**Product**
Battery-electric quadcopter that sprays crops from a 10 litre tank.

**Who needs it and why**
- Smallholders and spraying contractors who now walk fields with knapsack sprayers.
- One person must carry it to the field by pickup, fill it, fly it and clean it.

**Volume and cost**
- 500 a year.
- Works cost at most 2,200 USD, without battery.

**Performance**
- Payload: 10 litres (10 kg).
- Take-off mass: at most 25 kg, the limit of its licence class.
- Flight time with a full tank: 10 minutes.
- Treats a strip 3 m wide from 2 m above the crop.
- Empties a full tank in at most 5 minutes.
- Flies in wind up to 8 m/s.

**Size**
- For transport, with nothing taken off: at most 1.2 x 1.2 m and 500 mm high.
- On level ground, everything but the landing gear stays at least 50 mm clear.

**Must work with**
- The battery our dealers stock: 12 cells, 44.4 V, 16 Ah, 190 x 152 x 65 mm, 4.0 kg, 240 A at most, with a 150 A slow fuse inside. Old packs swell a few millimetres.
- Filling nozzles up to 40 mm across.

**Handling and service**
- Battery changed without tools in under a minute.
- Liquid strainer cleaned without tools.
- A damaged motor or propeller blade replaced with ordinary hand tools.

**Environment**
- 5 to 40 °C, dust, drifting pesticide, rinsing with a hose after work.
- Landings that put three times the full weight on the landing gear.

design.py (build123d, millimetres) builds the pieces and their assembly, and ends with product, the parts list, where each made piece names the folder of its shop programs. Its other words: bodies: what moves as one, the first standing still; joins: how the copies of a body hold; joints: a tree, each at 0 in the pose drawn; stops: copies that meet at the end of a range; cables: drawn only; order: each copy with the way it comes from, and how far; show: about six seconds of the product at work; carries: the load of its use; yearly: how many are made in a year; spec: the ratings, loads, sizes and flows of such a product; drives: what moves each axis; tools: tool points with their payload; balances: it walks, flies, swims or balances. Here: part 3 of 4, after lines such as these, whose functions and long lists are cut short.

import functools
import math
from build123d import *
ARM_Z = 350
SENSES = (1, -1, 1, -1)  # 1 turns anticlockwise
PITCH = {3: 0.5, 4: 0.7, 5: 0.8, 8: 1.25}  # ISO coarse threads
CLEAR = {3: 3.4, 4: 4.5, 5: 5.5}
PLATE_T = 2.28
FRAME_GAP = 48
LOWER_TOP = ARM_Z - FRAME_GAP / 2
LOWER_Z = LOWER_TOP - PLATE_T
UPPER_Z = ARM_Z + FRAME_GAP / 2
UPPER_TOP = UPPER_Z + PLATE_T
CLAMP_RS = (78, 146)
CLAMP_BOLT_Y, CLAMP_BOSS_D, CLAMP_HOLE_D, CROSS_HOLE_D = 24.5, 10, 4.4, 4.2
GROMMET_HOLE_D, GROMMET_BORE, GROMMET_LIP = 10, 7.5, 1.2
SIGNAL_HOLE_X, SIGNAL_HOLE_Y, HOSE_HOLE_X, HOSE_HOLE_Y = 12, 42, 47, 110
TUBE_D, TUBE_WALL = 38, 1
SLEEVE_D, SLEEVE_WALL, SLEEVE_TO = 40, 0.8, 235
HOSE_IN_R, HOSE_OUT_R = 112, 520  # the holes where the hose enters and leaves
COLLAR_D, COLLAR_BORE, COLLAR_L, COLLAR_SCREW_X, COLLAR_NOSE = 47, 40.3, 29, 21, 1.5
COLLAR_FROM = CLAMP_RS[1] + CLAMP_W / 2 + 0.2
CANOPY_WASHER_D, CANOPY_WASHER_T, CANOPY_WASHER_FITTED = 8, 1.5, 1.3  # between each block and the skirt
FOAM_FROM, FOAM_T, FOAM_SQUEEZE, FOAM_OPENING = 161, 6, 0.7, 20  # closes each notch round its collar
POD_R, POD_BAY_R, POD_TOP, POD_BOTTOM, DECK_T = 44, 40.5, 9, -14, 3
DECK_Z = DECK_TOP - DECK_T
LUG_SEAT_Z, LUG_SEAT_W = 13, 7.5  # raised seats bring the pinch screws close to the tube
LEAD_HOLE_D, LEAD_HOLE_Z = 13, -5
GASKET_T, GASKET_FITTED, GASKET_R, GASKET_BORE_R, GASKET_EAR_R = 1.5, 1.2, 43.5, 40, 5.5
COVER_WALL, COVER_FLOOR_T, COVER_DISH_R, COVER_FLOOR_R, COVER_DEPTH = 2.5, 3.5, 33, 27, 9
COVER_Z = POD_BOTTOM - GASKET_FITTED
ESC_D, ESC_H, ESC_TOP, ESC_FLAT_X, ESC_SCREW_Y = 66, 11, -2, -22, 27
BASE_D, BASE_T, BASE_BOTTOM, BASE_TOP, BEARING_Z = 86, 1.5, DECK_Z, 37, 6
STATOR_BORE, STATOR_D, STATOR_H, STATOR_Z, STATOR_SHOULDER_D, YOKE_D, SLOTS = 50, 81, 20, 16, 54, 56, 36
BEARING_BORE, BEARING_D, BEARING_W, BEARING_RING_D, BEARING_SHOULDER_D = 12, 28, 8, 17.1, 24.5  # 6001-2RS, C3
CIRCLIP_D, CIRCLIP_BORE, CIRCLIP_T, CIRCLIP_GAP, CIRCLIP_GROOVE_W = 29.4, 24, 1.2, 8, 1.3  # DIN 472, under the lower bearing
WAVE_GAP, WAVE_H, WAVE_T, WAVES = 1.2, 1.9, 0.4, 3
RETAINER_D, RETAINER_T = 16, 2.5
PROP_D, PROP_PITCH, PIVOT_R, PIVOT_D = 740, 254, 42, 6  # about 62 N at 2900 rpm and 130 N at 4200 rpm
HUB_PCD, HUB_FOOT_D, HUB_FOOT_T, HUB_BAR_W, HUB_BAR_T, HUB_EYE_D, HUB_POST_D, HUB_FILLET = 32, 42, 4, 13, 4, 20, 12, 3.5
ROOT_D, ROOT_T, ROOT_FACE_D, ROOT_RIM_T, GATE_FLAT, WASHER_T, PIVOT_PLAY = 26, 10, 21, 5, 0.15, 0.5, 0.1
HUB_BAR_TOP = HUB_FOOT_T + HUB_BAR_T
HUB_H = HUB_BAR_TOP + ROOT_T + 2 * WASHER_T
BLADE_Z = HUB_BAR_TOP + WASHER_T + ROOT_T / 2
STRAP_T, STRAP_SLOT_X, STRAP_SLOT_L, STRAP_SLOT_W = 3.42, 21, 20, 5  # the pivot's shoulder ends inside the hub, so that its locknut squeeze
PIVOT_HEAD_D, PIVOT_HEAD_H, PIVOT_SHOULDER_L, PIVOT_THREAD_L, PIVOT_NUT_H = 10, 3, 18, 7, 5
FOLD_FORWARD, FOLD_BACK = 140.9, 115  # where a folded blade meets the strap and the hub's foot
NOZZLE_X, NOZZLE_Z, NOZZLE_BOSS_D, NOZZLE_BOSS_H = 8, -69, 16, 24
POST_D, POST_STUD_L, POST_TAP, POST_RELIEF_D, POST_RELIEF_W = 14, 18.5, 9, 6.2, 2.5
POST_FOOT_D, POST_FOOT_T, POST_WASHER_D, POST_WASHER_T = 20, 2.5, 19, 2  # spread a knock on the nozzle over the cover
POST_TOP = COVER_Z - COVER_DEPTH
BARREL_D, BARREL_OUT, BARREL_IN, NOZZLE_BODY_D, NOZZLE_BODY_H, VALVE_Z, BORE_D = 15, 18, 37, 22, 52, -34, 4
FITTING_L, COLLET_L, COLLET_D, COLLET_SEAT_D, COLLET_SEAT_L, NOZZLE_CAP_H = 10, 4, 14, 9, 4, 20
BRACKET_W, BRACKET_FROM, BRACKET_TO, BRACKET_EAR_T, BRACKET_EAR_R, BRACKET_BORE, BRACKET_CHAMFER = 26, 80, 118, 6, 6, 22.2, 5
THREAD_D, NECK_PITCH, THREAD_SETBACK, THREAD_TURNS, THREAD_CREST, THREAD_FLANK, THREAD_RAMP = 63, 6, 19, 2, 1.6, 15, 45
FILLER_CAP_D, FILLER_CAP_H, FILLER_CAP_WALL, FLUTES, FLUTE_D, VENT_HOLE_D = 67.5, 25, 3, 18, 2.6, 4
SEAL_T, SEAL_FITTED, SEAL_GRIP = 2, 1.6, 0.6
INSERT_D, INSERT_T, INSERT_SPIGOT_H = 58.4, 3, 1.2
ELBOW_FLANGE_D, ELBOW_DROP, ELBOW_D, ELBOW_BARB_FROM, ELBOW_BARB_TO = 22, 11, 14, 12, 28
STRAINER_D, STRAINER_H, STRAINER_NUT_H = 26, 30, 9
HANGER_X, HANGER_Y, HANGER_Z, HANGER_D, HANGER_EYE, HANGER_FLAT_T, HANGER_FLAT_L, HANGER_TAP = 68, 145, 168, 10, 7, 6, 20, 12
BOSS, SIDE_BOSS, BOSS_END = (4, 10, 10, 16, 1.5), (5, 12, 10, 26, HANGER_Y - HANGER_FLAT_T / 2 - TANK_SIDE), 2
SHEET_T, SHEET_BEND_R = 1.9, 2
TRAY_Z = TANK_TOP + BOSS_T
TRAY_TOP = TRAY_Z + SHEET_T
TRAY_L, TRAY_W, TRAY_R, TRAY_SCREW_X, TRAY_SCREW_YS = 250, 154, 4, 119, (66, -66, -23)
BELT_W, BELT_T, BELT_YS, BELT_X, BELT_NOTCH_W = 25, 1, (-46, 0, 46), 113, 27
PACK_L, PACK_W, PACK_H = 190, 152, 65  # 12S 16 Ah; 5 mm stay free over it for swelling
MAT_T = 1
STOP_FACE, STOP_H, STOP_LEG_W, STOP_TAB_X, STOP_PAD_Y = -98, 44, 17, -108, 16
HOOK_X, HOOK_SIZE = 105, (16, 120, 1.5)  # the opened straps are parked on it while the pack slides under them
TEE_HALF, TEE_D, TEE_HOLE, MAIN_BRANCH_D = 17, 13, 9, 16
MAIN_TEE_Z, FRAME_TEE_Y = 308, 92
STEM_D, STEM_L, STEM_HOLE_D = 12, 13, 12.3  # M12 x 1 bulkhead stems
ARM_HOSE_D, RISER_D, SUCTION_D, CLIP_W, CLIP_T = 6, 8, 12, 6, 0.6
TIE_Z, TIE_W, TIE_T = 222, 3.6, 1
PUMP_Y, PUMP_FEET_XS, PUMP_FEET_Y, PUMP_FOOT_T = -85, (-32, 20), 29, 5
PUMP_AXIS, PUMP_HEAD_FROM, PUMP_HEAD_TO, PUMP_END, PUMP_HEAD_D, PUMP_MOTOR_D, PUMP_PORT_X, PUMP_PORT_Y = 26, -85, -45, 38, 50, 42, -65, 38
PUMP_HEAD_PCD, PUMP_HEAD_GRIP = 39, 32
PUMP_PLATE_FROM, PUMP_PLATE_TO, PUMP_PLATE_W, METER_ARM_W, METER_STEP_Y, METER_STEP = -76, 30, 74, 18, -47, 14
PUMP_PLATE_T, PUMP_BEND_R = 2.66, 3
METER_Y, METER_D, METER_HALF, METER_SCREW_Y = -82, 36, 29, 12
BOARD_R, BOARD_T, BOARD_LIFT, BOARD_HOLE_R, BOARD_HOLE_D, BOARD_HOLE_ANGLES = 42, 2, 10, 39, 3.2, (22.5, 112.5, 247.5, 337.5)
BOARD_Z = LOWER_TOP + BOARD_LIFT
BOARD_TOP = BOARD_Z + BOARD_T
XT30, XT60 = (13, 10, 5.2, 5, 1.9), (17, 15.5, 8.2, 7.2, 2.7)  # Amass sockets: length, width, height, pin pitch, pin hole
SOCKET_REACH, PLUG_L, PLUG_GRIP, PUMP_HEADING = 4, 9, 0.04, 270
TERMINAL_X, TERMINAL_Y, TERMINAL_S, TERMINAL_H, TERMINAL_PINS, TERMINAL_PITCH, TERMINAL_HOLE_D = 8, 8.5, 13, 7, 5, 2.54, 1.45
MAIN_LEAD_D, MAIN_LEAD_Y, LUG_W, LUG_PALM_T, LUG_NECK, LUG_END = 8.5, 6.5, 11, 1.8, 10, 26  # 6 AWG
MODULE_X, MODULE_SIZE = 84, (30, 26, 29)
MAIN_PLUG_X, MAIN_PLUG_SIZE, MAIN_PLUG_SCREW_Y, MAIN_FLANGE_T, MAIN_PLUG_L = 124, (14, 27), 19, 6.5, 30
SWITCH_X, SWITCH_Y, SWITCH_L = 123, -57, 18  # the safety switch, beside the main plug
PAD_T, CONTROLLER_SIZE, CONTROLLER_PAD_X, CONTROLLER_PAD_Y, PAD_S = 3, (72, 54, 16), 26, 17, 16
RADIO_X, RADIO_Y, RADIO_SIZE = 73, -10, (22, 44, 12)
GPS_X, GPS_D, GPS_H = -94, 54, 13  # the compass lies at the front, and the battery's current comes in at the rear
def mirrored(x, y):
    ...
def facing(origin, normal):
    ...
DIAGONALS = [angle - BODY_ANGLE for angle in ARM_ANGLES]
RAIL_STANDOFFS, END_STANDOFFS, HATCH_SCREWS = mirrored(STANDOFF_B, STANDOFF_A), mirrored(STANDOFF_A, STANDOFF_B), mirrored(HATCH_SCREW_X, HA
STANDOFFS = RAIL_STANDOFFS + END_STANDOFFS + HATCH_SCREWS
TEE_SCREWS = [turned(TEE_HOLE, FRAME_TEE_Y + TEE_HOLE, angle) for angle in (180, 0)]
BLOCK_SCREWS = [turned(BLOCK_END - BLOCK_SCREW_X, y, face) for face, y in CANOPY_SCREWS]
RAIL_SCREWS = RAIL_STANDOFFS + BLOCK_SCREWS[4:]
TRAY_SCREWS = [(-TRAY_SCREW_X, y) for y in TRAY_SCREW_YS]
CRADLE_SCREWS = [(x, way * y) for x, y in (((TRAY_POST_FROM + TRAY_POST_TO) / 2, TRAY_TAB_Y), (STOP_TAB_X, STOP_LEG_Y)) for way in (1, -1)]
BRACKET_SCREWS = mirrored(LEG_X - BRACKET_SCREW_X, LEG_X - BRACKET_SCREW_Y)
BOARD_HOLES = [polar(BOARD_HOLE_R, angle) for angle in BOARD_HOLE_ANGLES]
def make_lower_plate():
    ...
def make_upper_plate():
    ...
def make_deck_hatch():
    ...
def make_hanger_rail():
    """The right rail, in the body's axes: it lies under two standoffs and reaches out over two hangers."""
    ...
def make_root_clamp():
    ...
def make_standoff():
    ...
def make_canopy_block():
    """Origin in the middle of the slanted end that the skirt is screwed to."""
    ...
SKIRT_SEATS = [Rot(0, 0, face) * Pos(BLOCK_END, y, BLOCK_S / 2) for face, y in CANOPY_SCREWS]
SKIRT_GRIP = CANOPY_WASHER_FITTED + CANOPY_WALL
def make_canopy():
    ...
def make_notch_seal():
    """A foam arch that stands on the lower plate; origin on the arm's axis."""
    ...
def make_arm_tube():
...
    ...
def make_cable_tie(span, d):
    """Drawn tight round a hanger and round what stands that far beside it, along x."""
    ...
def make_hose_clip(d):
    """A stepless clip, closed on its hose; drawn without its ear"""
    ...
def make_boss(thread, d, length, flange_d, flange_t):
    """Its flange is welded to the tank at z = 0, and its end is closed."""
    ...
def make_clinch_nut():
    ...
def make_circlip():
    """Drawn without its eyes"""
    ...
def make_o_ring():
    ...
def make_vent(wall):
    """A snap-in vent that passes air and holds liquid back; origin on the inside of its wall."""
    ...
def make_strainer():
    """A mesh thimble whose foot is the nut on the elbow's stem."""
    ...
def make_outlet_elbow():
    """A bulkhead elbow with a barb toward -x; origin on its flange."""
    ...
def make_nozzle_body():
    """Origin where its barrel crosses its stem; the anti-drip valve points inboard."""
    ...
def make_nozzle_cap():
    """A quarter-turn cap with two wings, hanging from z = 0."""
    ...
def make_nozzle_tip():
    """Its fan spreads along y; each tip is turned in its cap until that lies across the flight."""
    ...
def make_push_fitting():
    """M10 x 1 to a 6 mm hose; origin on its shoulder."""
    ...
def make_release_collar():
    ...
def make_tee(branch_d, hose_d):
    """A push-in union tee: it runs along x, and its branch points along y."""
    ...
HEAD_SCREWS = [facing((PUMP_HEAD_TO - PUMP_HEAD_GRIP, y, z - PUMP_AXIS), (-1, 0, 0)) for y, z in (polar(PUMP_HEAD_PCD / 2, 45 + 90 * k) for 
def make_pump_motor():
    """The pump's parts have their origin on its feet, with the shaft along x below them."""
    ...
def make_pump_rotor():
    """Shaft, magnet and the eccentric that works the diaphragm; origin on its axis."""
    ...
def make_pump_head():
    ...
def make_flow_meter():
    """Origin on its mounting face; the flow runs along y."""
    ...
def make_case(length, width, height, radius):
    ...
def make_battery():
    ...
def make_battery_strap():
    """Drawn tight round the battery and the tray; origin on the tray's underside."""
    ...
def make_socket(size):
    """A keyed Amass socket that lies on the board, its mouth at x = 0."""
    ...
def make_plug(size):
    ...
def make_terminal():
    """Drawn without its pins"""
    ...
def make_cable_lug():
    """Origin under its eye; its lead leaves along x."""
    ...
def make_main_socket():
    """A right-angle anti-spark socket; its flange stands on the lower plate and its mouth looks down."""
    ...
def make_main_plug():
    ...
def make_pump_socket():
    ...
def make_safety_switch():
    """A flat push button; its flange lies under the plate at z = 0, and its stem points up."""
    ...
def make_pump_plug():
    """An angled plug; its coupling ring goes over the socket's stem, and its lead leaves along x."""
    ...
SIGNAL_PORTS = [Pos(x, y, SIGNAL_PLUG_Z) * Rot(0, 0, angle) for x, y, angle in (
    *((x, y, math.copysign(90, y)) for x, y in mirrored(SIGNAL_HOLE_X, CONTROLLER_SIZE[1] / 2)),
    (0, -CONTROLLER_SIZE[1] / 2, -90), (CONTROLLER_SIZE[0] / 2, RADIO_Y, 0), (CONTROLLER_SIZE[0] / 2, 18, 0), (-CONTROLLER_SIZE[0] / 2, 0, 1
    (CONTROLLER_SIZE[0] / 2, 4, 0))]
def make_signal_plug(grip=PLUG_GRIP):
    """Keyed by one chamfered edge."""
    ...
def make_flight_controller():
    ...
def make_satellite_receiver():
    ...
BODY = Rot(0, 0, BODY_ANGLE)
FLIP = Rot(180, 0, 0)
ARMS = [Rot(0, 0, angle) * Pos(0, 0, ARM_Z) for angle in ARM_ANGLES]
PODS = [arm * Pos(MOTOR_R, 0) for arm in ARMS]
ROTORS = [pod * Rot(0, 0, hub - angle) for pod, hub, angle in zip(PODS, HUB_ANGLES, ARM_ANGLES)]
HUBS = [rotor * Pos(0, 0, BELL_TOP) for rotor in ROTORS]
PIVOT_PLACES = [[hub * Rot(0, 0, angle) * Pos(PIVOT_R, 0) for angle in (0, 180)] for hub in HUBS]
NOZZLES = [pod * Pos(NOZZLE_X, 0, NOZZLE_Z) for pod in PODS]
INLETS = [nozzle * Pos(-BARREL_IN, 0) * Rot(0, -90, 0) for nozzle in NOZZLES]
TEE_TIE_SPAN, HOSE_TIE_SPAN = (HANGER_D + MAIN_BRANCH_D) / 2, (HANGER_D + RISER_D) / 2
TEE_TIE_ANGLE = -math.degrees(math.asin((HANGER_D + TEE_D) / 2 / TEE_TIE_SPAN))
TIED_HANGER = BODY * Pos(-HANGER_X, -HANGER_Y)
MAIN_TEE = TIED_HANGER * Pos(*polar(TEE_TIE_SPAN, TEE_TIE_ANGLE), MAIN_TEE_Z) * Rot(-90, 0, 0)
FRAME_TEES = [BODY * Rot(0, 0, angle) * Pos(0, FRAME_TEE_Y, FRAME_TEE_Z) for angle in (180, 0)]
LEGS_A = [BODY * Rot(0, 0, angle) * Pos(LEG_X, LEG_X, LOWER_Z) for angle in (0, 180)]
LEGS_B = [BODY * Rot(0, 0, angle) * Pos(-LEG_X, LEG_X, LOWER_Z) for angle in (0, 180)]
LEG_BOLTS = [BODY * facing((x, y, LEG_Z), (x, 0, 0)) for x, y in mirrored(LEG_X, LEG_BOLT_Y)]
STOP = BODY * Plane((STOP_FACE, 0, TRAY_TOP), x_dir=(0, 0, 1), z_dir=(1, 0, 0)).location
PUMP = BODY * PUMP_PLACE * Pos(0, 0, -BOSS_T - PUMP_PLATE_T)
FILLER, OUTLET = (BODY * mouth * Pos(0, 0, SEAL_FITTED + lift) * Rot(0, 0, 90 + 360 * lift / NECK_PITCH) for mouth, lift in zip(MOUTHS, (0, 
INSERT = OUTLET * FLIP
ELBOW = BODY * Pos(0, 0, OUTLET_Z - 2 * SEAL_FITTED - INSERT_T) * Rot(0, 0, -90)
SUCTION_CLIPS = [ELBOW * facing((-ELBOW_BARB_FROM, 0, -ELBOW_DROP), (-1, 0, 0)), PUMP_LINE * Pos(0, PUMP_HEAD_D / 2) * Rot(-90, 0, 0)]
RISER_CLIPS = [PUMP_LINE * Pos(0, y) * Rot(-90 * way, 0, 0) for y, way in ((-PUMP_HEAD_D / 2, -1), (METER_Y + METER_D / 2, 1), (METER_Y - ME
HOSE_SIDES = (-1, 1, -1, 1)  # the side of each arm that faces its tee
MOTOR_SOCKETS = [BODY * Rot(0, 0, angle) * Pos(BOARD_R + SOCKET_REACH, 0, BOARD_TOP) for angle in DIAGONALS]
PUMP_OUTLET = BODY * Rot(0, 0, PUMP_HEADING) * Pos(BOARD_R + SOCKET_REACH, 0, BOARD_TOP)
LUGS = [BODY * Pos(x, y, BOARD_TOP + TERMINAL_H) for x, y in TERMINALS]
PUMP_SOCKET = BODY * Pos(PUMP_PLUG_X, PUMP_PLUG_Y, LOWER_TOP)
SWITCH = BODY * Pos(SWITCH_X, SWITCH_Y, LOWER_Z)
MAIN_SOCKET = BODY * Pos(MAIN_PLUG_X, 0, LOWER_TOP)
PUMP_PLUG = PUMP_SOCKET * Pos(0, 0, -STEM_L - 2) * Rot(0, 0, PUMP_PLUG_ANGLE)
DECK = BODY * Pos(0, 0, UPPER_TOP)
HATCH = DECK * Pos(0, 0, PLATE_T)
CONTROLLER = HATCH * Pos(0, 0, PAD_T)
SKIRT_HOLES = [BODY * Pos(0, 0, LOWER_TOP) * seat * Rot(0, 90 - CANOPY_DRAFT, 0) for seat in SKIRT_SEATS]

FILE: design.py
# Screws into metal are set with thread locker, and the pinch screws get 0.6 N m.
# The hub screws carry a rotor's torque; its centre and retainer screws carry none, so that one hand of thread serves both senses.
SCREWS = {"Clamp bolt": "ISO4762 M4x60", "Leg clamp bolt": "ISO4762 M4x65", "Standoff screw": "ISO7380 M3x8", "Block screw": "ISO7380 M3x8",
          "Canopy screw": "ISO7380 M3x8", "Collar screw": "ISO7380 M3x4", "Pinch screw": "ISO4762 M3x20", "Cover screw": "ISO7380 M3x8",
          "Controller screw": "ISO7380 M3x16", "Motor screw": "ISO4762 M4x16", "Retainer screw": "ISO7380 M5x12", "Post screw": "ISO7380 M5x12",
          "Hub screw": "ISO4762 M3x10", "Centre screw": "ISO7380 M4x30", "Leg bolt": "ISO4762 M4x35", "Bracket screw": "ISO7380 M3x8",
          "Hanger screw": "ISO7380 M5x12", "Tank screw": "ISO7380 M5x16", "Tray screw": "ISO7380 M4x10", "Cradle screw": "ISO7380 M4x8",
          "Pump screw": "ISO7380 M4x16", "Rail screw": "ISO7380 M3x12", "Hatch screw": "ISO7380 M3x10", "Tee screw": "ISO7380 M3x20",
          "Meter screw": "ISO7380 M3x10", "Board screw": "ISO7380 M3x6", "Spacer screw": "ISO7380 M3x6", "Socket screw": "ISO7380 M3x8",
          "Terminal screw": "ISO7380 M5x8", "Head screw": "ISO4762 M4x40"}

if __name__ == "__main__":
    screw = {name: make_screw(size) for name, size in SCREWS.items()}
    locknut, pivot_nut = make_nut(4, 7, 3.2, 5), make_nut(5, 8, 3.5, PIVOT_NUT_H)
    clamp, standoff, block, tube, sleeve, collar = make_root_clamp(), make_standoff(), make_canopy_block(), make_arm_tube(), make_arm_sleeve(), make_root_collar()
    grommet, hose_grommet, pod_grommet = make_grommet(GROMMET_HOLE_D, GROMMET_BORE, PLATE_T), make_grommet(GROMMET_HOLE_D, GROMMET_BORE, 1.6), make_pod_grommet()
    housing, pod_cap, gasket, cover, esc = make_pod_housing(), make_pod_clamp_cap(), make_pod_gasket(), make_pod_cover(), make_motor_controller()
    base, core, winding, magnets, bell, shaft = make_motor_base(), make_stator_core(), make_stator_winding(), make_magnet_ring(), make_bell_cap(), make_motor_shaft()
    outer_ring, inner_ring = ring(BEARING_D, BEARING_RING_D + 0.1, BEARING_W), ring(BEARING_RING_D, BEARING_BORE, BEARING_W)
    wave, spacer, retainer = make_wave_spring(), make_bearing_spacer(), make_shaft_retainer()
    hub, strap, pivot_screw, washer = make_hub(), make_hub_strap(), make_pivot_screw(), ring(HUB_EYE_D, PIVOT_D + PIVOT_PLAY, WASHER_T)
    blade_a, blade_c, bush = make_blade_anticlockwise(), make_blade_clockwise(), make_blade_bush()
    circlip, o_ring, phase_plug, notch_seal = make_circlip(), make_o_ring(), make_phase_plug(), make_notch_seal()
    post, nozzle_body, nozzle_cap, nozzle_tip = make_nozzle_post(), make_nozzle_body(), make_nozzle_cap(), make_nozzle_tip()
    fitting, collet, tee, post_washer = make_push_fitting(), make_release_collar(), make_tee(TEE_D - 0.4, ARM_HOSE_D), ring(POST_WASHER_D, 5.3, POST_WASHER_T)
    suction_clip, riser_clip, cap_seal, signal_plug = make_hose_clip(SUCTION_D), make_hose_clip(RISER_D), make_cap_seal(), make_signal_plug()
    skid, bracket_a, bracket_b = make_skid(), make_leg_bracket_a(), make_leg_bracket_b()
    rail, hanger, boss, side_boss, belt = make_hanger_rail(), make_tank_hanger(), make_boss(*BOSS), make_boss(*SIDE_BOSS), make_battery_strap()
    clinch_nut, terminal, lug = make_clinch_nut(), make_terminal(), make_cable_lug()
    board_spacer, motor_socket, motor_plug, pad = make_board_spacer(), make_socket(XT60), make_plug(XT60), make_case(PAD_S, PAD_S, PAD_T, 2)
    canopy_washer = ring(CANOPY_WASHER_D, CLEAR[3], CANOPY_WASHER_T)
    standoff_screws = ((LOWER_Z, FLIP, END_STANDOFFS + HATCH_SCREWS), (LOWER_TOP, Location(), TEE_SCREWS), (UPPER_TOP, Location(), RAIL_STANDOFFS + END_STANDOFFS))
    bearing_zs = (BEARING_Z, BASE_TOP - BEARING_W)
    inner_bolts = [(CLAMP_RS[0], y) for y in (-CLAMP_BOLT_Y, 0, CLAMP_BOLT_Y)]
    outer_bolts = [(CLAMP_RS[1], y) for y in (-CLAMP_BOLT_Y, CLAMP_BOLT_Y)]

    assembly = Compound(children=[
        BODY * Pos(0, 0, LOWER_Z) * make_lower_plate(),  # Lower plate-1
        BODY * Pos(0, 0, UPPER_Z) * make_upper_plate(),  # Upper plate-1
        DECK * make_deck_hatch(),  # Deck hatch-1
        *[HATCH * Pos(x, y) * screw["Hatch screw"] for x, y in HATCH_SCREWS],  # Hatch screw
        *[arm * Pos(r, 0) * side * clamp for side in (FLIP, Location()) for arm in ARMS for r in CLAMP_RS],  # Root clamp
        *[arm * Pos(x, y, LOWER_Z - ARM_Z) * FLIP * screw["Clamp bolt"] for arm in ARMS for x, y in inner_bolts],  # Clamp bolt
        *[arm * Pos(x, y, LOWER_Z - BRACKET_EAR_T - ARM_Z) * FLIP * screw["Leg clamp bolt"] for arm in ARMS for x, y in outer_bolts],  # Leg clamp bolt
        *[arm * Pos(x, y, UPPER_TOP - ARM_Z) * locknut for arm in ARMS for x, y in inner_bolts + outer_bolts],  # Clamp nut
        *[BODY * Pos(x, y, z) * standoff for z, places in ((LOWER_TOP, STANDOFFS), (LOWER_Z - FRAME_GAP, TEE_SCREWS)) for x, y in places],  # Standoff
        *[BODY * Pos(x, y, z) * side * screw["Standoff screw"] for z, side, places in standoff_screws for x, y in places],  # Standoff screw
        *[BODY * Pos(0, 0, LOWER_TOP) * seat * block for seat in SKIRT_SEATS],  # Canopy block
        *[BODY * Pos(x, y, LOWER_Z) * FLIP * screw["Block screw"] for x, y in BLOCK_SCREWS[:4]],  # Block screw
        BODY * Pos(0, 0, LOWER_TOP) * make_canopy(),  # Canopy-1
        *[place * canopy_washer for place in SKIRT_HOLES],  # Canopy washer
        *[place * Pos(0, 0, SKIRT_GRIP) * screw["Canopy screw"] for place in SKIRT_HOLES],  # Canopy screw

        *[arm * tube for arm in ARMS],  # Arm tube
        *[arm * sleeve for arm in ARMS],  # Arm sleeve
        *[arm * Pos(COLLAR_FROM, 0) * Rot(0, 90, 0) * collar for arm in ARMS],  # Root collar
        *[arm * Pos(FOAM_FROM, 0) * Plane.YZ.location * notch_seal for arm in ARMS],  # Notch seal

        *[arm * Pos(COLLAR_FROM + COLLAR_SCREW_X, -SLEEVE_D / 2 - 4) * Rot(90, 0, 0) * screw["Collar screw"] for arm in ARMS],  # Collar screw
        *[arm * facing((HOSE_IN_R, way * (TUBE_D / 2 - 0.5), 0), (0, way, 0)) * grommet for arm, way in zip(ARMS, HOSE_SIDES)],  # Root grommet
        *[arm * Pos(HOSE_OUT_R, 0, TUBE_WALL - TUBE_D / 2 - 0.3) * hose_grommet for arm in ARMS],  # Hose grommet
        *[HATCH * Pos(x, y, -PLATE_T / 2) * grommet for x, y in mirrored(SIGNAL_HOLE_X, SIGNAL_HOLE_Y)],  # Deck grommet
        *[BODY * Pos(x, y, LOWER_TOP - PLATE_T / 2) * grommet for x, y in mirrored(HOSE_HOLE_X, HOSE_HOLE_Y)],  # Floor grommet

        *[pod * housing for pod in PODS],  # Pod housing
        *[pod * pod_cap for pod in PODS],  # Pod clamp cap
        *[pod * Pos(x, y, LUG_SEAT_Z) * screw["Pinch screw"] for pod in PODS for x, y in LUG_SCREWS],  # Pinch screw
        *[pod * Pos(-(POD_R + POD_BAY_R) / 2 + 0.4, 0, LEAD_HOLE_Z) * Rot(0, 90, 0) * pod_grommet for pod in PODS],  # Pod grommet
        *[pod * Pos(0, 0, ESC_TOP) * esc for pod in PODS],  # Motor controller
        *[pod * Pos(x, y, ESC_TOP - ESC_H) * FLIP * screw["Controller screw"] for pod in PODS for x, y in ESC_SCREWS],  # Controller screw
        *[pod * Pos(0, 0, POD_BOTTOM - GASKET_T + 0.15) * gasket for pod in PODS],  # Pod gasket
        *[pod * Pos(0, 0, COVER_Z) * cover for pod in PODS],  # Pod cover
        *[pod * Pos(x, y, COVER_Z - COVER_WALL) * FLIP * screw["Cover screw"] for pod in PODS for x, y in COVER_SCREWS],  # Cover screw

        *[pod * base for pod in PODS],  # Motor base
        *[pod * phase_plug for pod in PODS],  # Phase plug
        *[pod * Pos(x, y, DECK_Z) * FLIP * screw["Motor screw"] for pod in PODS for x, y in MOTOR_SCREWS],  # Motor screw
        *[pod * core for pod in PODS],  # Stator core
        *[pod * winding for pod in PODS],  # Stator winding
        *[pod * Pos(0, 0, z) * outer_ring for z in bearing_zs for pod in PODS],  # Bearing outer ring
        *[pod * Pos(0, 0, z) * inner_ring for z in bearing_zs for pod in PODS],  # Bearing inner ring
        *[pod * Pos(0, 0, WAVE_Z + WAVE_GAP / 2) * wave for pod in PODS],  # Wave spring
        *[pod * Pos(0, 0, BEARING_Z - CIRCLIP_T) * circlip for pod in PODS],  # Bearing circlip
        *[pod * Pos(0, 0, CORD_Z) * o_ring for pod in PODS],  # Bearing O-ring
        *[rotor * Pos(0, 0, BEARING_Z + BEARING_W) * spacer for rotor in ROTORS],  # Bearing spacer
        *[rotor * shaft for rotor in ROTORS],  # Motor shaft
        *[rotor * Pos(0, 0, BEARING_Z - RETAINER_T) * retainer for rotor in ROTORS],  # Shaft retainer
        *[rotor * Pos(0, 0, BEARING_Z - RETAINER_T) * FLIP * screw["Retainer screw"] for rotor in ROTORS],  # Retainer screw
        *[rotor * bell for rotor in ROTORS],  # Bell cap
        *[rotor * magnets for rotor in ROTORS],  # Magnet ring

        *[place * hub for place in HUBS],  # Hub
        *[place * Pos(0, 0, HUB_H) * strap for place in HUBS],  # Hub strap
        *[place * Pos(x, y, HUB_FOOT_T) * screw["Hub screw"] for place in HUBS for x, y in HUB_SCREWS],  # Hub screw
        *[place * Pos(0, 0, HUB_H + STRAP_T) * screw["Centre screw"] for place in HUBS],  # Centre screw
        *[pivot * Pos(0, 0, HUB_H + STRAP_T) * pivot_screw for pair in PIVOT_PLACES for pivot in pair],  # Pivot screw
        *[pivot * Pos(0, 0, HUB_FOOT_T) * FLIP * pivot_nut for pair in PIVOT_PLACES for pivot in pair],  # Pivot nut
        *[pivot * Pos(0, 0, z) * washer for z in (HUB_BAR_TOP, HUB_H - WASHER_T) for pair in PIVOT_PLACES for pivot in pair],  # Blade washer
        *[pivot * Pos(0, 0, BLADE_Z) * blade_a for pair in PIVOT_PLACES[::2] for pivot in pair],  # Blade anticlockwise
        *[pivot * Pos(0, 0, BLADE_Z) * blade_c for pair in PIVOT_PLACES[1::2] for pivot in pair],  # Blade clockwise
        *[pivot * Pos(0, 0, BLADE_Z) * bush for pair in PIVOT_PLACES for pivot in pair],  # Blade bush

        *[place * Pos(0, 0, NOZZLE_BOSS_H) * post for place in NOZZLES],  # Nozzle post
        *[pod * Pos(NOZZLE_X, 0, POST_TOP + COVER_FLOOR_T) * post_washer for pod in PODS],  # Post washer
        *[pod * Pos(NOZZLE_X, 0, POST_TOP + COVER_FLOOR_T + POST_WASHER_T) * screw["Post screw"] for pod in PODS],  # Post screw
        *[place * nozzle_body for place in NOZZLES],  # Nozzle body
        *[place * Pos(0, 0, -NOZZLE_BODY_H) * nozzle_cap for place in NOZZLES],  # Nozzle cap
        *[place * Pos(0, 0, -NOZZLE_BODY_H - 10) * Rot(0, 0, -diagonal) * nozzle_tip for place, diagonal in zip(NOZZLES, DIAGONALS)],  # Nozzle tip
        *[place * fitting for place in INLETS],  # Push fitting
        *[place * Pos(0, 0, FITTING_L) * collet for place in INLETS],  # Fitting collar
        MAIN_TEE * make_tee(MAIN_BRANCH_D, RISER_D),  # Main tee-1
        *[MAIN_TEE * facing((way * TEE_HALF, 0, 0), (way, 0, 0)) * collet for way in (1, -1)],  # Main tee collar
        *[place * tee for place in FRAME_TEES],  # Tee
        *[place * facing((way * TEE_HALF, 0, 0), (way, 0, 0)) * collet for place in FRAME_TEES for way in (1, -1)],  # Tee collar
        *[place * Pos(TEE_HOLE, TEE_HOLE, -TEE_D / 2) * FLIP * screw["Tee screw"] for place in FRAME_TEES],  # Tee screw
        TIED_HANGER * Pos(0, 0, MAIN_TEE_Z - TEE_HALF) * Rot(0, 0, TEE_TIE_ANGLE) * make_cable_tie(TEE_TIE_SPAN, MAIN_BRANCH_D),  # Tee tie-1
        TIED_HANGER * Pos(0, 0, TIE_Z) * Rot(0, 0, TEE_TIE_ANGLE) * make_cable_tie(HOSE_TIE_SPAN, RISER_D),  # Hose tie-1
        *[place * suction_clip for place in SUCTION_CLIPS],  # Suction clip
        *[place * riser_clip for place in RISER_CLIPS],  # Riser clip

        *[BODY * Rot(0, 0, angle) * skid for angle in (0, 180)],  # Skid
        *[place * bracket_a for place in LEGS_A],  # Leg bracket A
        *[place * bracket_b for place in LEGS_B],  # Leg bracket B
        *[BODY * Pos(x, y, LOWER_TOP) * screw["Bracket screw"] for x, y in BRACKET_SCREWS],  # Bracket screw
        *[place * Pos(0, 0, BRACKET_W / 2) * screw["Leg bolt"] for place in LEG_BOLTS],  # Leg bolt
        *[place * Pos(0, 0, -BRACKET_W / 2) * FLIP * locknut for place in LEG_BOLTS],  # Leg nut

        BODY * make_tank(),  # Tank-1
        *[BODY * seat * boss for seat in BOSS_SEATS],  # Tank boss
        *[BODY * seat * side_boss for seat in SIDE_SEATS],  # Side boss
        *[BODY * Rot(0, 0, angle) * Pos(0, 0, RAIL_Z) * rail for angle in (0, 180)],  # Hanger rail
        *[BODY * Pos(x, y, RAIL_Z) * FLIP * screw["Rail screw"] for x, y in RAIL_SCREWS],  # Rail screw
        *[BODY * Pos(x, y, RAIL_Z - HANGER_L) * hanger for x, y in mirrored(HANGER_X, HANGER_Y)],  # Tank hanger
        *[BODY * Pos(x, y, LOWER_Z) * screw["Hanger screw"] for x, y in mirrored(HANGER_X, HANGER_Y)],  # Hanger screw
        *[BODY * seat * Pos(0, 0, SIDE_BOSS[-1] + HANGER_FLAT_T) * screw["Tank screw"] for seat in SIDE_SEATS],  # Tank screw
        FILLER * make_filler_cap(),  # Filler cap-1
        *[place * Pos(0, 0, -SEAL_T) * cap_seal for place in (FILLER, OUTLET * Pos(0, 0, -INSERT_T))],  # Cap seal
        FILLER * make_vent(FILLER_CAP_WALL),  # Vent valve-1
        OUTLET * make_outlet_cap(),  # Outlet cap-1
        INSERT * make_outlet_insert(),  # Outlet insert-1
        INSERT * Pos(0, 0, INSERT_H) * make_strainer(),  # Strainer-1
        ELBOW * Pos(0, 0, (SEAL_FITTED - SEAL_T) / 2) * ring(ELBOW_FLANGE_D, STEM_D, SEAL_T),  # Elbow washer-1
        ELBOW * make_outlet_elbow(),  # Outlet elbow-1
        PUMP * make_pump_bracket(),  # Pump bracket-1
        PUMP * make_pump_motor(),  # Pump motor-1
        PUMP * make_pump_head(),  # Pump head-1
        PUMP * Pos(0, 0, -PUMP_AXIS) * make_pump_rotor(),  # Pump rotor-1
        *[PUMP * seat * screw["Head screw"] for seat in HEAD_SCREWS],  # Head screw
        *[PUMP * Pos(x, y, -PUMP_FOOT_T) * FLIP * screw["Pump screw"] for x, y in PUMP_FEET],  # Pump screw
        PUMP * Pos(PUMP_PORT_X, METER_Y, -METER_STEP) * make_flow_meter(),  # Flow meter-1
        *[PUMP * Pos(x, y, PUMP_PLATE_T - METER_STEP) * screw["Meter screw"] for x, y in METER_SCREWS],  # Meter screw

        BODY * Pos(0, 0, TRAY_Z) * make_battery_tray(),  # Battery tray-1
        STOP * make_battery_stop(),  # Battery stop-1
        *[STOP * Pos(STOP_H / 2, way * STOP_PAD_Y) * pad for way in (1, -1)],  # Stop pad
        *[BODY * Pos(x, y, TRAY_TOP + SHEET_T * (abs(y) > TRAY_W / 2 - STOP_LEG_W)) * screw["Tray screw"] for x, y in TRAY_SCREWS],  # Tray screw
        *[BODY * Pos(x, y, LOWER_Z - SHEET_T) * FLIP * clinch_nut for x, y in CRADLE_SCREWS],  # Cradle nut
        *[BODY * Pos(x, y, LOWER_TOP) * screw["Cradle screw"] for x, y in CRADLE_SCREWS],  # Cradle screw
        BODY * Pos(HOOK_X, 0, LOWER_Z) * FLIP * make_case(*HOOK_SIZE, 2),  # Hook tape-1
        BODY * Pos(0, 0, TRAY_TOP) * make_case(PACK_L + 4, TRAY_W, MAT_T, 2),  # Tray mat-1
        BODY * Pos(0, 0, TRAY_TOP + MAT_T) * make_battery(),  # Battery-1
        *[BODY * Pos(0, y, TRAY_Z) * belt for y in BELT_YS],  # Battery strap
        BODY * Pos(0, 0, BOARD_Z) * make_distribution_board(),  # Distribution board-1
        *[BODY * Pos(x, y, LOWER_TOP) * board_spacer for x, y in BOARD_HOLES],  # Board spacer
        *[BODY * Pos(x, y, LOWER_Z) * FLIP * screw["Spacer screw"] for x, y in BOARD_HOLES],  # Spacer screw
        *[BODY * Pos(x, y, BOARD_TOP) * screw["Board screw"] for x, y in BOARD_HOLES],  # Board screw
        *[place * motor_socket for place in MOTOR_SOCKETS],  # Motor socket
        *[place * motor_plug for place in MOTOR_SOCKETS],  # Motor plug
        *[place * Pos(0, 0, -TERMINAL_H) * terminal for place in LUGS],  # Supply terminal
        *[place * lug for place in LUGS],  # Supply lug
        *[place * Pos(0, 0, LUG_PALM_T) * screw["Terminal screw"] for place in LUGS],  # Terminal screw
        PUMP_OUTLET * make_socket(XT30),  # Pump outlet socket-1
        PUMP_OUTLET * make_plug(XT30),  # Pump outlet plug-1
        BODY * Pos(MODULE_X, 0, LOWER_TOP) * make_case(*MODULE_SIZE, 2),  # Power module-1
        MAIN_SOCKET * make_main_socket(),  # Main socket-1
        MAIN_SOCKET * make_main_plug(),  # Main plug-1
        *[MAIN_SOCKET * Pos(0, way * MAIN_PLUG_SCREW_Y, -PLATE_T) * FLIP * screw["Socket screw"] for way in (1, -1)],  # Socket screw
        PUMP_SOCKET * make_pump_socket(),  # Pump socket-1
        PUMP_SOCKET * Pos(0, 0, -PLATE_T) * FLIP * make_nut(STEM_D, 15, 3, 3),  # Socket nut-1
        PUMP_PLUG * make_pump_plug(),  # Pump plug-1
        SWITCH * make_safety_switch(),  # Safety switch-1
        SWITCH * Pos(0, 0, PLATE_T) * make_nut(STEM_D, 15, 3, 3),  # Switch nut-1
        *[place * pad for place in [*(HATCH * Pos(x, y) for x, y in mirrored(CONTROLLER_PAD_X, CONTROLLER_PAD_Y)), DECK * Pos(RADIO_X, RADIO_Y)]],  # Damping pad
        CONTROLLER * make_flight_controller(),  # Flight controller-1
        *[CONTROLLER * port * signal_plug for port in SIGNAL_PORTS],  # Signal plug
        DECK * Pos(RADIO_X, RADIO_Y, PAD_T) * make_case(*RADIO_SIZE, 3),  # Radio receiver-1
        DECK * Pos(GPS_X, 0) * make_satellite_receiver(),  # Satellite receiver-1
    ])


# ---------------------------------------------------------------- product

def point(place, x=0, y=0, z=0):
    return [round(v, 3) for v in (place * Pos(x, y, z)).position]


def way(place, x, y, z):
    return [round(v, 5) for v in ((place * Pos(x, y, z)).position - place.position).normalized()]


def copies(name, count, first=1):
    return [f"{name}-{n}" for n in range(first, first + count)]


def of_arm(name, k, count=1, skip=0):
    """The copies on arm k, 0 to 3, of a piece that each arm has count times."""
    return copies(name, count, skip + k * count + 1)


def thread(male, d, pitch, start, end):
    return {"male": male, "d": d, "pitch": pitch, "from": list(start), "to": list(end)}


def made(name, material, finish, **more):
    return {name: {"folder": name.lower().replace(" ", "_"), "material": material, "finish": finish, **more}}


def bought(name, title, finish, material, grams, **more):
    return {name: {"bought": title, "finish": finish, "material": material, "grams": grams, **more}}


ALLOY, BLACK, SATIN, PLASTIC, RUBBER = "aluminium 6061-T6", "#1d1e21 anodised", "#1c1d1f paint", "#17181a plastic", "black rubber"
MOTOR = "frameless outrunner motor 8120, 100 rpm/V, 44.4 V, 2500 W peak"
PUMP_UNIT = "brushless motor 48 V 60 W, 3500 rpm, IP67, with its driver and eccentric"
NOZZLE = "spray nozzle with anti-drip valve, quarter-turn cap and 110 degree flat fan tip, 0.6 L/min"
FITTING, TEE, REDUCING_TEE = "push-in fitting M10x1 to 6 mm hose, with its O-ring", "push-in union tee, 6 mm hose", "push-in reducing tee, 8 to 6 mm hose"
GROMMET, PAD = "rubber grommet 10 x 7.5", "self-adhesive foam damping pad 16 x 16 x 3"

PIECES = {
    **made("Lower plate", ALLOY, BLACK),
    **made("Upper plate", ALLOY, BLACK),
    **made("Deck hatch", ALLOY, BLACK),
    **made("Hanger rail", ALLOY, BLACK),
    **made("Root clamp", "aluminium A380", SATIN),
    **made("Standoff", ALLOY, BLACK),
    **made("Canopy block", ALLOY, BLACK),
    **made("Canopy", "ASA", "#f4f5f8 plastic"),
    **made("Notch seal", "foam", "black foam"),
    **made("Arm tube", ALLOY, BLACK),
    **made("Arm sleeve", ALLOY, BLACK),
    **made("Root collar", ALLOY, BLACK),
    **made("Pod housing", "aluminium A380", SATIN),
    **made("Pod clamp cap", "aluminium A380", SATIN),
    **made("Pod gasket", "silicone", RUBBER),
    **made("Pod cover", "PBT-GF30", PLASTIC),
    **made("Motor base", ALLOY, BLACK),
    **made("Bell cap", ALLOY, BLACK),
    **made("Motor shaft", "stainless steel 420", "stainless steel"),
    **made("Bearing spacer", "stainless steel 303", "stainless steel"),
    **made("Shaft retainer", "stainless steel 303", "stainless steel"),
    **made("Hub", ALLOY, BLACK),
    **made("Hub strap", ALLOY, BLACK),
    **made("Blade anticlockwise", "PA6-GF30", "#24272b plastic"),
    **made("Blade clockwise", "PA6-GF30", "#24272b plastic"),
    **made("Blade bush", "brass C360", "brass"),
    **made("Nozzle post", ALLOY, BLACK),
    **made("Skid", "aluminium 6063-T6", "aluminium"),
    **made("Leg bracket A", ALLOY, BLACK),
    **made("Leg bracket B", ALLOY, BLACK),
    **made("Tank", "HDPE", "#e9e7e4 plastic"),
    **made("Filler cap", "PP", "#ecedf2 plastic"),
    **made("Outlet cap", "PP", "#ecedf2 plastic"),
    **made("Outlet insert", "acetal (POM)", "white plastic"),
    **made("Cap seal", "rubber EPDM", RUBBER),
    **made("Tank hanger", ALLOY, "aluminium"),
    **made("Battery tray", "aluminium 5052-H32", "aluminium"),
    **made("Battery stop", "aluminium 5052-H32", BLACK),
    **made("Pump bracket", "aluminium 5052-H32", BLACK),
    **made("Distribution board", "FR4", "green"),

    **{name: {"bought": size, "finish": "stainless steel" if name in ("Hub screw", "Tray screw") else "blackened steel", "material": "stainless steel 304"}
       for name, size in SCREWS.items()},
    "Clamp nut": {"bought": "ISO10511 M4", "material": "stainless steel 304"}, "Leg nut": {"bought": "ISO10511 M4", "material": "stainless steel 304"},
    **bought("Socket nut", "thin panel nut M12x1", "nickel", "brass", 2, threads=[thread(False, STEM_D, 1, (0, 0, 0), (0, 0, 3))]),
    "Bearing outer ring": {"bought": "BEARING 6001"}, "Bearing inner ring": {"bought": "BEARING 6001"},
    "Bearing O-ring": {"bought": "ORING 28x1.5", "material": "rubber FKM"}, "Cradle nut": {"bought": "CLINCH M4"},
    **bought("Bearing circlip", "DIN 472 circlip 28 x 1.2", "stainless steel", "stainless spring steel 301", 1.8, flexible=True),
    **bought("Wave spring", "bearing preload wave washer 22 x 27.6 x 0.4, 1.9 mm free", "steel", "stainless spring steel 301", 0.7, flexible=True),
    **bought("Pivot screw", "low head shoulder screw 6 x 18, M5 x 7", "blackened steel", "stainless steel 304", 6.8,
             threads=[thread(True, 5, 0.8, (0, 0, -PIVOT_SHOULDER_L), (0, 0, -PIVOT_SHOULDER_L - PIVOT_THREAD_L))]),
    **bought("Pivot nut", "DIN 985 locknut M5", "blackened steel", "stainless steel 304", 1.2, threads=[thread(False, 5, 0.8, (0, 0, 0), (0, 0, PIVOT_NUT_H))]),
    **bought("Blade washer", "PTFE washer 6 x 20 x 0.5", PLASTIC, "PTFE", 0.3),
    **bought("Stator core", MOTOR, "steel", "electrical steel M270-35A", 215),
    **bought("Stator winding", MOTOR, "copper", "copper", 120),
    **bought("Magnet ring", MOTOR, SATIN, "steel", 135),
    **bought("Motor controller", "potted sensorless FOC motor controller (ESC) 12S 80 A, with phase socket", "aluminium", "aluminium", 75),
    **bought("Phase plug", "three-pin motor plug, 3.5 mm contacts, 60 A", "#e0b020 plastic", "PA6", 5),
    **bought("Root grommet", GROMMET, RUBBER, "rubber EPDM", 0.4),
    **bought("Hose grommet", GROMMET, RUBBER, "rubber EPDM", 0.4),
    **bought("Deck grommet", GROMMET, RUBBER, "rubber EPDM", 0.4),
    **bought("Floor grommet", GROMMET, RUBBER, "rubber EPDM", 0.4),
    **bought("Post washer", "bonded sealing washer 5.3 x 19", "stainless steel", "stainless steel 304", 2.5),
    **bought("Pod grommet", "blind rubber grommet 13 mm, pierced for three leads", RUBBER, "rubber EPDM", 1.2),
    **bought("Canopy washer", "self-adhesive rubber washer 3.4 x 8 x 1.5", RUBBER, "rubber EPDM", 0.07),
    **bought("Nozzle body", NOZZLE, PLASTIC, "PP", 36,
             threads=[thread(False, 8, 1.25, (0, 0, NOZZLE_BOSS_H), (0, 0, NOZZLE_BOSS_H - POST_STUD_L - 1)),
                      thread(False, 10, 1, (-BARREL_IN, 0, 0), (8 - BARREL_IN, 0, 0))]),
    **bought("Nozzle cap", NOZZLE, "#e8bd12 plastic", "acetal (POM)", 7),
    **bought("Nozzle tip", NOZZLE, "#e8bd12 plastic", "acetal (POM)", 1.5),
    **bought("Push fitting", FITTING, "nickel", "stainless steel 316", 9, threads=[thread(True, 10, 1, (0, 0, 0), (0, 0, -7))]),
    **bought("Fitting collar", FITTING, "#4038c0 plastic", "acetal (POM)", 0.8),
    **bought("Tee", TEE, PLASTIC, "acetal (POM)", 8),
    **bought("Tee collar", TEE, "#4038c0 plastic", "acetal (POM)", 0.8),
    **bought("Main tee", REDUCING_TEE, PLASTIC, "acetal (POM)", 10),
    **bought("Main tee collar", REDUCING_TEE, "#4038c0 plastic", "acetal (POM)", 0.8),
    **bought("Suction clip", "stepless hose clip 12 mm", "stainless steel", "stainless steel 304", 1.3),
    **bought("Riser clip", "stepless hose clip 8 mm", "stainless steel", "stainless steel 304", 0.9),
    **{name: {"bought": f"blind spin-weld boss, HDPE with brass thread M{size[0]}", "finish": "#e9e7e4 plastic", "material": "HDPE", "grams": grams,
              "threads": [thread(False, size[0], PITCH[size[0]], (0, 0, size[-1]), (0, 0, BOSS_END - size[2]))]}
       for name, size, grams in (("Tank boss", BOSS, 2), ("Side boss", SIDE_BOSS, 5))},
    **bought("Vent valve", "umbrella vent valve 4 mm, with a 2 mm air way", "#ecedf2 plastic", "silicone", 0.1),
    **bought("Strainer", "screw-on thimble strainer M12x1, 50 mesh", "white plastic", "acetal (POM)", 8,
             threads=[thread(False, STEM_D, 1, (0, 0, 0), (0, 0, STRAINER_NUT_H))]),
    **bought("Outlet elbow", "bulkhead elbow M12x1 with a barb for 12 mm hose", PLASTIC, "acetal (POM)", 7,
             threads=[thread(True, STEM_D, 1, (0, 0, 0), (0, 0, STEM_L))]),
    **bought("Elbow washer", "rubber washer 12 x 22 x 2", RUBBER, "rubber EPDM", 0.6),
    **bought("Pump motor", PUMP_UNIT, SATIN, "aluminium", 190,
             threads=[thread(False, 4, 0.7, point(seat, z=-PUMP_HEAD_GRIP), point(seat, z=-PUMP_HEAD_GRIP - 11)) for seat in HEAD_SCREWS]),
    **bought("Pump rotor", PUMP_UNIT, "steel", "steel", 75),
    **bought("Pump head", "diaphragm pump head with check valves, 5 L/min, 3.5 bar", PLASTIC, "PA6", 105),
    **bought("Flow meter", "turbine flow meter 0.2 to 6 L/min, 5 V pulse output", PLASTIC, "acetal (POM)", 35,
             threads=[thread(False, 3, 0.5, (0, y, 0), (0, y, -8)) for y in (METER_SCREW_Y, -METER_SCREW_Y)]),
    **bought("Battery", "lithium polymer battery pack 12S 44.4 V 16 Ah 15C, with 150 A slow fuse, protection board and thermistor", "#2b2d33 plastic", "plastic", 4000),
    **bought("Battery strap", "hook and loop strap 25 mm", "#141414 plastic", "fabric", 12, flexible=True),
    **bought("Tray mat", "self-adhesive anti-slip rubber mat, 1 mm", RUBBER, "rubber CR", 18),
    **bought("Hook tape", "self-adhesive hook tape 16 mm", "#141414 plastic", "PA6", 1),
    **bought("Stop pad", PAD, "grey foam", "foam", 0.2),
    **bought("Tee tie", "cable tie 3.6 mm", PLASTIC, "PA6", 0.3, flexible=True),
    **bought("Hose tie", "cable tie 3.6 mm", PLASTIC, "PA6", 0.3, flexible=True),
    **bought("Board spacer", "hexagon spacer M3 x 10", "nickel", "brass", 1.7, threads=[thread(False, 3, 0.5, (0, 0, 0), (0, 0, BOARD_LIFT))]),
    **{name + kind: {"bought": title + kind, "finish": "#e0b020 plastic", "material": "PA6", "grams": grams} for kind in (" socket", " plug")
       for name, title, grams in (("Motor", "XT60PW 60 A", 4), ("Pump outlet", "XT30PW 30 A", 1.5))},
    **bought("Supply terminal", "through-hole power terminal M5, 25 pins, 250 A", "nickel", "brass", 10,
             threads=[thread(False, 5, 0.8, (0, 0, 0), (0, 0, TERMINAL_H))]),
    **bought("Supply lug", "tubular cable lug 16 mm2, M5", "nickel", "copper", 5),
    **bought("Main socket", "QS8-S anti-spark panel socket, 150 A continuous, 300 A peak", PLASTIC, "PA6", 26,
             threads=[thread(False, 3, 0.5, (0, y, 0), (0, y, MAIN_FLANGE_T)) for y in (MAIN_PLUG_SCREW_Y, -MAIN_PLUG_SCREW_Y)]),
    **bought("Main plug", "QS8-S anti-spark plug, 150 A continuous, 300 A peak", PLASTIC, "PA6", 20),
    **bought("Pump socket", "M12 panel socket, 5 pins, 60 V 4 A, IP67", "nickel", "brass", 10, threads=[thread(True, STEM_D, 1, (0, 0, 0), (0, 0, -STEM_L - 2))]),
    **bought("Pump plug", "M12 angled cable plug, 5 pins, 60 V 4 A, IP67", PLASTIC, "PA6", 10, threads=[thread(False, STEM_D, 1, (0, 0, 0), (0, 0, 6))]),
    **bought("Safety switch", "flat push button M12x1 with lamp, 5 V, IP67", "stainless steel", "stainless steel 304", 12,
             threads=[thread(True, STEM_D, 1, (0, 0, 0), (0, 0, SWITCH_L))]),
    **bought("Switch nut", "thin panel nut M12x1", "nickel", "brass", 2, threads=[thread(False, STEM_D, 1, (0, 0, 0), (0, 0, 3))]),
    **bought("Signal plug", "keyed signal plug, 1.25 mm pitch", "white plastic", "PA6", 0.15),
    **bought("Power module", "power module 60 V 250 A, current sensor and 5 V 3 A converter, self-adhesive", PLASTIC, "plastic", 40),
    **bought("Damping pad", PAD, "grey foam", "foam", 0.2),
    **bought("Flight controller", "flight controller 5 V 2 W with gyroscopes, accelerometers, barometer and safety switch input", "#3a3d44 paint", "aluminium", 90),
    **bought("Radio receiver", "radio receiver 2.4 GHz, 12 channels, 5 V", PLASTIC, "plastic", 16),
    **bought("Satellite receiver", "GNSS receiver with compass 5 V, self-adhesive", PLASTIC, "plastic", 40)}

UP, DOWN = [0, 0, 1], [0, 0, -1]
ROTOR_NAMES = [f"rotor {k + 1}" for k in range(4)]
BLADES = [[f"Blade {'anticlockwise' if SENSES[k] > 0 else 'clockwise'}-{k // 2 * 2 + n + 1}" for n in range(2)] for k in range(4)]
BLADE_NAMES = [[f"blade {k + 1}{letter}" for letter in "ab"] for k in range(4)]
BODIES = {"frame": ["Lower plate-1"], "pump rotor": ["Pump rotor-1"], "filler cap": ["Filler cap-1", "Cap seal-1", "Vent valve-1"],
          "outlet cap": ["Outlet cap-1"], "outlet insert": ["Outlet insert-1", "Cap seal-2", "Strainer-1", "Elbow washer-1", "Outlet elbow-1", "Suction clip-1"]}

JOINTS = [{"name": "pump", "type": "hinge", "on": "frame", "moves": "pump rotor", "at": point(PUMP, 0, 0, -PUMP_AXIS), "axis": way(PUMP, 1, 0, 0)},
          *({"name": name, "type": "screw", "on": "frame", "moves": name, "at": point(place), "axis": way(place, 0, 0, 1), "pitch": NECK_PITCH,
             "range": [0, turns * 360], "comes_out": True}
            for name, place, turns in (("filler cap", FILLER, 4), ("outlet cap", OUTLET, 6))),
          # The ring turns about the insert, which keeps its hose and comes down with the strainer
          {"name": "outlet swivel", "type": "hinge", "on": "outlet cap", "moves": "outlet insert", "at": point(OUTLET), "axis": way(OUTLET, 0, 0, 1),
           "holds_by": ["Outlet cap-1", "Outlet insert-1"]}]
# A blade stays folded by the friction that its locknut sets, and the rotor's turning pulls it straight
JOINS, STOPS = [], []
for k in range(4):
    n = k + 1
    BODIES[ROTOR_NAMES[k]] = [
        *(f"{name}-{n}" for name in ("Motor shaft", "Bell cap", "Magnet ring", "Bearing spacer", "Bearing inner ring", "Shaft retainer", "Retainer screw", "Hub",
                                     "Hub strap", "Centre screw")),
        f"Bearing inner ring-{n + 4}", *of_arm("Hub screw", k, 4), *of_arm("Pivot screw", k, 2), *of_arm("Pivot nut", k, 2), *of_arm("Blade washer", k, 2),
        *of_arm("Blade washer", k, 2, 8)]
    JOINTS.append({"name": ROTOR_NAMES[k], "type": "hinge", "on": "frame", "moves": ROTOR_NAMES[k], "at": point(PODS[k], z=STATOR_Z), "axis": [0, 0, SENSES[k]]})
    for name, copy, liner, pivot, top_washer in zip(BLADE_NAMES[k], BLADES[k], of_arm("Blade bush", k, 2), PIVOT_PLACES[k], of_arm("Blade washer", k, 2, 8)):
        BODIES[name] = [copy, liner]
        JOINS.append([copy, liner, "overmould"])
        JOINTS.append({"name": name, "type": "hinge", "on": ROTOR_NAMES[k], "moves": name, "at": point(pivot, z=BLADE_Z), "axis": [0, 0, SENSES[k]],
                       "range": [-FOLD_BACK, FOLD_FORWARD], "holds_by": [top_washer, copy]})
        STOPS += [{"joint": name, "at": FOLD_FORWARD, "between": [copy, f"Hub strap-{n}"]}, {"joint": name, "at": -FOLD_BACK, "between": [copy, f"Hub-{n}"]}]
    JOINS += [[f"{a}-{n}", f"{b}-{n}", how] for a, b, how in (
        ("Arm sleeve", "Arm tube", "glue"), ("Stator core", "Motor base", "glue"), ("Magnet ring", "Bell cap", "glue"), ("Motor shaft", "Bell cap", "press"),
        ("Bearing outer ring", "Motor base", "press"), ("Bearing circlip", "Motor base", "snap"), ("Phase plug", "Motor base", "glue"),
        ("Phase plug", "Motor controller", "press"), ("Notch seal", "Root collar", "press"),
        ("Root grommet", "Arm tube", "snap"), ("Hose grommet", "Arm tube", "snap"), ("Pod grommet", "Pod housing", "snap"), ("Pod clamp cap", "Arm tube", "clamp"),
        ("Pod housing", "Arm tube", "clamp"),
        ("Motor plug", "Motor socket", "press"))]
    JOINS += [[f"Deck grommet-{n}", "Deck hatch-1", "snap"], [f"Floor grommet-{n}", "Lower plate-1", "snap"],
              [f"Motor socket-{n}", "Distribution board-1", "solder"], [f"Side boss-{n}", "Tank-1", "weld"],
              [f"Cradle nut-{n}", "Battery tray-1" if n < 3 else "Battery stop-1", "press"],
              [f"Damping pad-{n}", "Deck hatch-1", "glue"], [f"Damping pad-{n}", "Flight controller-1", "glue"]]
JOINS += [[copy, "Tank-1", "weld"] for copy in copies("Tank boss", len(BOSS_SEATS))]
JOINS += [[f"Supply terminal-{n}", "Distribution board-1", "solder"] for n in (1, 2)] + [[f"Stop pad-{n}", "Battery stop-1", "glue"] for n in (1, 2)]
JOINS += [[copy, "Flight controller-1", "press"] for copy in copies("Signal plug", len(SIGNAL_PORTS))]
JOINS += [["Cap seal-1", "Filler cap-1", "press"], ["Cap seal-2", "Outlet insert-1", "press"]]
JOINS += [[f"{a}-1", f"{b}-1", how] for a, b, how in (
    ("Vent valve", "Filler cap", "snap"), ("Pump outlet socket", "Distribution board", "solder"), ("Pump outlet plug", "Pump outlet socket", "press"),
    ("Main plug", "Main socket", "press"), ("Power module", "Lower plate", "glue"), ("Hook tape", "Lower plate", "glue"),
    ("Satellite receiver", "Upper plate", "glue"), ("Tray mat", "Battery tray", "glue"))]
JOINS += [[f"Canopy washer-{n + 1}", f"Canopy block-{n + 1}", "glue"] for n in range(len(SKIRT_SEATS))]
JOINS += [["Hose tie-1", "Tank hanger-3", "tie"], ["Tee tie-1", "Tank hanger-3", "tie"], ["Tee tie-1", "Main tee-1", "tie"]]
JOINS += [["Damping pad-5", "Upper plate-1", "glue"], ["Damping pad-5", "Radio receiver-1", "glue"]]
JOINS += [[strap, held, "tie"] for strap in copies("Battery strap", len(BELT_YS)) for held in ("Battery tray-1", "Battery-1")]


def put(names, direction=UP, travel=30):
    return {"put": [names] if isinstance(names, str) else names, "from": direction, "travel": travel}


def skirt_steps(name):
    return [put(f"{name}-{n}", way(place, 0, 0, 1), 15) for n, place in enumerate(SKIRT_HOLES, 1)]


def plug_step(name, socket, size):
    """A plug of the distribution board is handled through the hatchway."""
    out = size[0] / 2 + 0.2
    return {"put": [name], "path": [point(Rot(socket.orientation), x, 0, z) for x, z in ((out, 0), (0, 22), (-out - PLUG_L, 0), (0, FRAME_GAP))]}


def pod_steps(k):
    """The arm, the motor, the pod and the propeller of arm k, each built aside."""
    n, out, back = k + 1, way(ARMS[k], 1, 0, 0), way(ARMS[k], -1, 0, 0)
    side = way(ARMS[k], 0, HOSE_SIDES[k], 0)
    return [
        {"group": f"arm {n}", "steps": [
            {"put": [f"Arm tube-{n}"]}, put(f"Arm sleeve-{n}", back, 180), put(f"Root collar-{n}", back, 130), put(f"Collar screw-{n}", way(ARMS[k], 0, -1, 0), 10),
            put(f"Notch seal-{n}", back, 130), put(f"Root grommet-{n}", side, 10), put(f"Hose grommet-{n}", DOWN, 10)]},
        {"group": f"bell {n}", "steps": [{"put": [f"Bell cap-{n}"]}, put(f"Motor shaft-{n}", DOWN, 15), put(f"Magnet ring-{n}", DOWN, 40)]},
        {"group": f"motor {n}", "steps": [
            {"put": [f"Motor base-{n}"]}, put([f"Bearing outer ring-{n}", f"Bearing inner ring-{n}"], DOWN, 15), put(f"Bearing circlip-{n}", DOWN, 10),
            put(f"Bearing spacer-{n}"), put(f"Wave spring-{n}", UP, 15), put(f"Bearing O-ring-{n}", UP, 10), put(f"Phase plug-{n}", DOWN, 10),
            put([f"Bearing outer ring-{n + 4}", f"Bearing inner ring-{n + 4}"], UP, 15), put([f"Stator core-{n}", f"Stator winding-{n}"]), put(f"@bell {n}", UP, 40),
            put(f"Shaft retainer-{n}", DOWN, 10), put(f"Retainer screw-{n}", DOWN, 20)]},
        {"group": f"nozzle {n}", "steps": [
            {"put": [f"Pod cover-{n}"]}, put(f"Nozzle post-{n}", DOWN, 10), put(f"Post washer-{n}", UP, 10), put(f"Post screw-{n}", UP, 20),
            put([f"Nozzle body-{n}", f"Nozzle cap-{n}", f"Nozzle tip-{n}"], DOWN, 15),
            put([f"Push fitting-{n}", f"Fitting collar-{n}"], back, 15)]},
        {"group": f"pod {n}", "steps": [
            {"put": [f"Pod housing-{n}"]}, put(f"Pod grommet-{n}", out, 10), put(f"@motor {n}"), put(of_arm("Motor screw", k, 4), DOWN, 35),
            put(f"Motor controller-{n}", DOWN, 20),
            put(of_arm("Controller screw", k, 2), DOWN, 25), put(f"Pod gasket-{n}", DOWN, 10)]},
        *({"group": name, "steps": [{"put": [liner]}, put(copy, UP, 15)]} for name, copy, liner in zip(BLADE_NAMES[k], BLADES[k], of_arm("Blade bush", k, 2))),
        {"group": f"propeller {n}", "steps": [
            {"put": [f"Hub-{n}"]}, put(of_arm("Blade washer", k, 2), UP, 15), *(put(f"@{name}", UP, 20) for name in BLADE_NAMES[k]),
            put(of_arm("Blade washer", k, 2, 8), UP, 10),
            put(f"Hub strap-{n}", UP, 10),
            put(of_arm("Pivot screw", k, 2)), put(of_arm("Pivot nut", k, 2), DOWN, 10)]}]


LEFT, RIGHT, REAR, FRONT = way(BODY, 0, -1, 0), way(BODY, 0, 1, 0), way(BODY, 1, 0, 0), way(BODY, -1, 0, 0)
UNDER_PUMP, OVER_PUMP = way(PUMP, 0, 0, -1), way(PUMP, 0, 0, 1)
ORDER = [
    *(step for k in range(4) for step in pod_steps(k)),
    {"group": "board", "steps": [{"put": ["Distribution board-1"]}, put([*copies("Motor socket", 4), *copies("Supply terminal", 2), "Pump outlet socket-1"], UP, 10)]},
    {"group": "cap", "steps": [{"put": ["Filler cap-1"]}, put("Vent valve-1", DOWN, 30), put("Cap seal-1", DOWN, 30)]},
    {"group": "outlet", "steps": [
        {"put": ["Outlet insert-1"]}, put("Cap seal-2"), put("Outlet cap-1", DOWN), put("Elbow washer-1", DOWN, 10), put("Outlet elbow-1", DOWN, 20), put("Strainer-1")]},
    {"group": "pump", "steps": [{"put": ["Pump bracket-1"]}, put("Flow meter-1", UNDER_PUMP, 10), put(copies("Meter screw", 2), OVER_PUMP, 15)]},
    {"group": "pump unit", "steps": [{"put": ["Pump motor-1", "Pump rotor-1"]}, put("Pump head-1", FRONT, 10), put(copies("Head screw", 4), FRONT, 50)]},
    {"group": "tray", "steps": [{"put": ["Battery tray-1"]}, put(copies("Cradle nut", 2), DOWN, 10), put("Tray mat-1", UP, 90)]},
    {"group": "stop", "steps": [{"put": ["Battery stop-1"]}, put(copies("Cradle nut", 2, 3), DOWN, 10), put(copies("Stop pad", 2), REAR, 10)]},
    {"group": "tank", "steps": [
        {"put": ["Tank-1"]}, *(put(f"{name}-{n}", way(BODY * seat, 0, 0, 1), 20) for name, seats in (("Tank boss", BOSS_SEATS), ("Side boss", SIDE_SEATS))
                               for n, seat in enumerate(seats, 1)),
        {"put": ["@outlet"], "from": DOWN, "travel": STRAINER_H + 5, "lead": NECK_PITCH, "at": point(OUTLET)},
        put("@pump", UNDER_PUMP), put("@pump unit", UNDER_PUMP, 60),
        put(copies("Pump screw", 4), UNDER_PUMP, 60), {"put": copies("Suction clip", 2) + copies("Riser clip", 3), "in_place": "threaded"}, put("@tray"),
        put("@stop"), put(copies("Tray screw", len(TRAY_SCREWS)), UP, 20),
        {"put": ["@cap"], "from": UP, "travel": FILLER_CAP_H, "lead": NECK_PITCH, "at": point(FILLER)}]},
    {"group": "hatch", "steps": [{"put": ["Deck hatch-1"]}, put(copies("Deck grommet", 4), UP, 10), put(copies("Damping pad", 4)), put("Flight controller-1")]},
    {"put": ["Lower plate-1"]},
    put(copies("Floor grommet", 4), UP, 10), put(copies("Standoff", 12)), put(copies("Standoff screw", 8), DOWN, 15), put(copies("Canopy block", 6)),
    put(copies("Block screw", 4), DOWN, 15),
    put(copies("Hanger rail", 2), DOWN), put(copies("Rail screw", 6), DOWN, 15), put(copies("Standoff", 2, 13), DOWN), put(copies("Standoff screw", 2, 9), UP, 15),
    put(["Tee-1", *copies("Tee collar", 2)], DOWN), put(["Tee-2", *copies("Tee collar", 2, 3)], DOWN), put(copies("Tee screw", 2), DOWN), put("Pump socket-1"),
    put("Socket nut-1", DOWN, 20),
    put("Safety switch-1", DOWN), put("Switch nut-1"),
    put("Main socket-1"), put(copies("Socket screw", 2), DOWN, 15), put(copies("Board spacer", 4)), put(copies("Spacer screw", 4), DOWN, 15), put("Power module-1"),
    put("@board"), put(copies("Board screw", 4), UP, 15), put(copies("Supply lug", 2), UP, 10), put(copies("Terminal screw", 2), UP, 15), put("Hook tape-1", DOWN, 10),
    put(copies("Tank hanger", 4), DOWN), put(copies("Hanger screw", 4), UP, 20),
    put(copies("Leg bracket A", 2) + copies("Leg bracket B", 2), DOWN), put(copies("Bracket screw", 4), UP, 15),
    # The bolts stand on their heads in the building jig, which also props the arms' ends; they pilot each layer that is laid over them
    put(copies("Clamp bolt", 12) + copies("Leg clamp bolt", 8), DOWN, 70), put(copies("Root clamp", 8), UP, 60),
    *(put(f"@arm {n}", UP, 80) for n in range(1, 5)), put(copies("Root clamp", 8, 9), UP, 40), put("Upper plate-1"),
    put(copies("Clamp nut", 20), UP, 15), put(copies("Standoff screw", 8, 11), UP, 15),
    put("Skid-1", RIGHT, 60), put("Skid-2", LEFT, 60), put(["Leg bolt-1", "Leg bolt-4"], REAR, 40), put(["Leg bolt-2", "Leg bolt-3"], FRONT, 40),
    put(["Leg nut-1", "Leg nut-4"], FRONT, 12), put(["Leg nut-2", "Leg nut-3"], REAR, 12),
    put("Pump plug-1", DOWN, 15), put("@tank", DOWN, 300), put(copies("Tank screw", 2), RIGHT), put(copies("Tank screw", 2, 3), LEFT),
    put(copies("Cradle screw", 4), UP, 70),
    put(["Main tee-1", *copies("Main tee collar", 2)], LEFT), {"put": ["Tee tie-1", "Hose tie-1"], "in_place": "tied"},
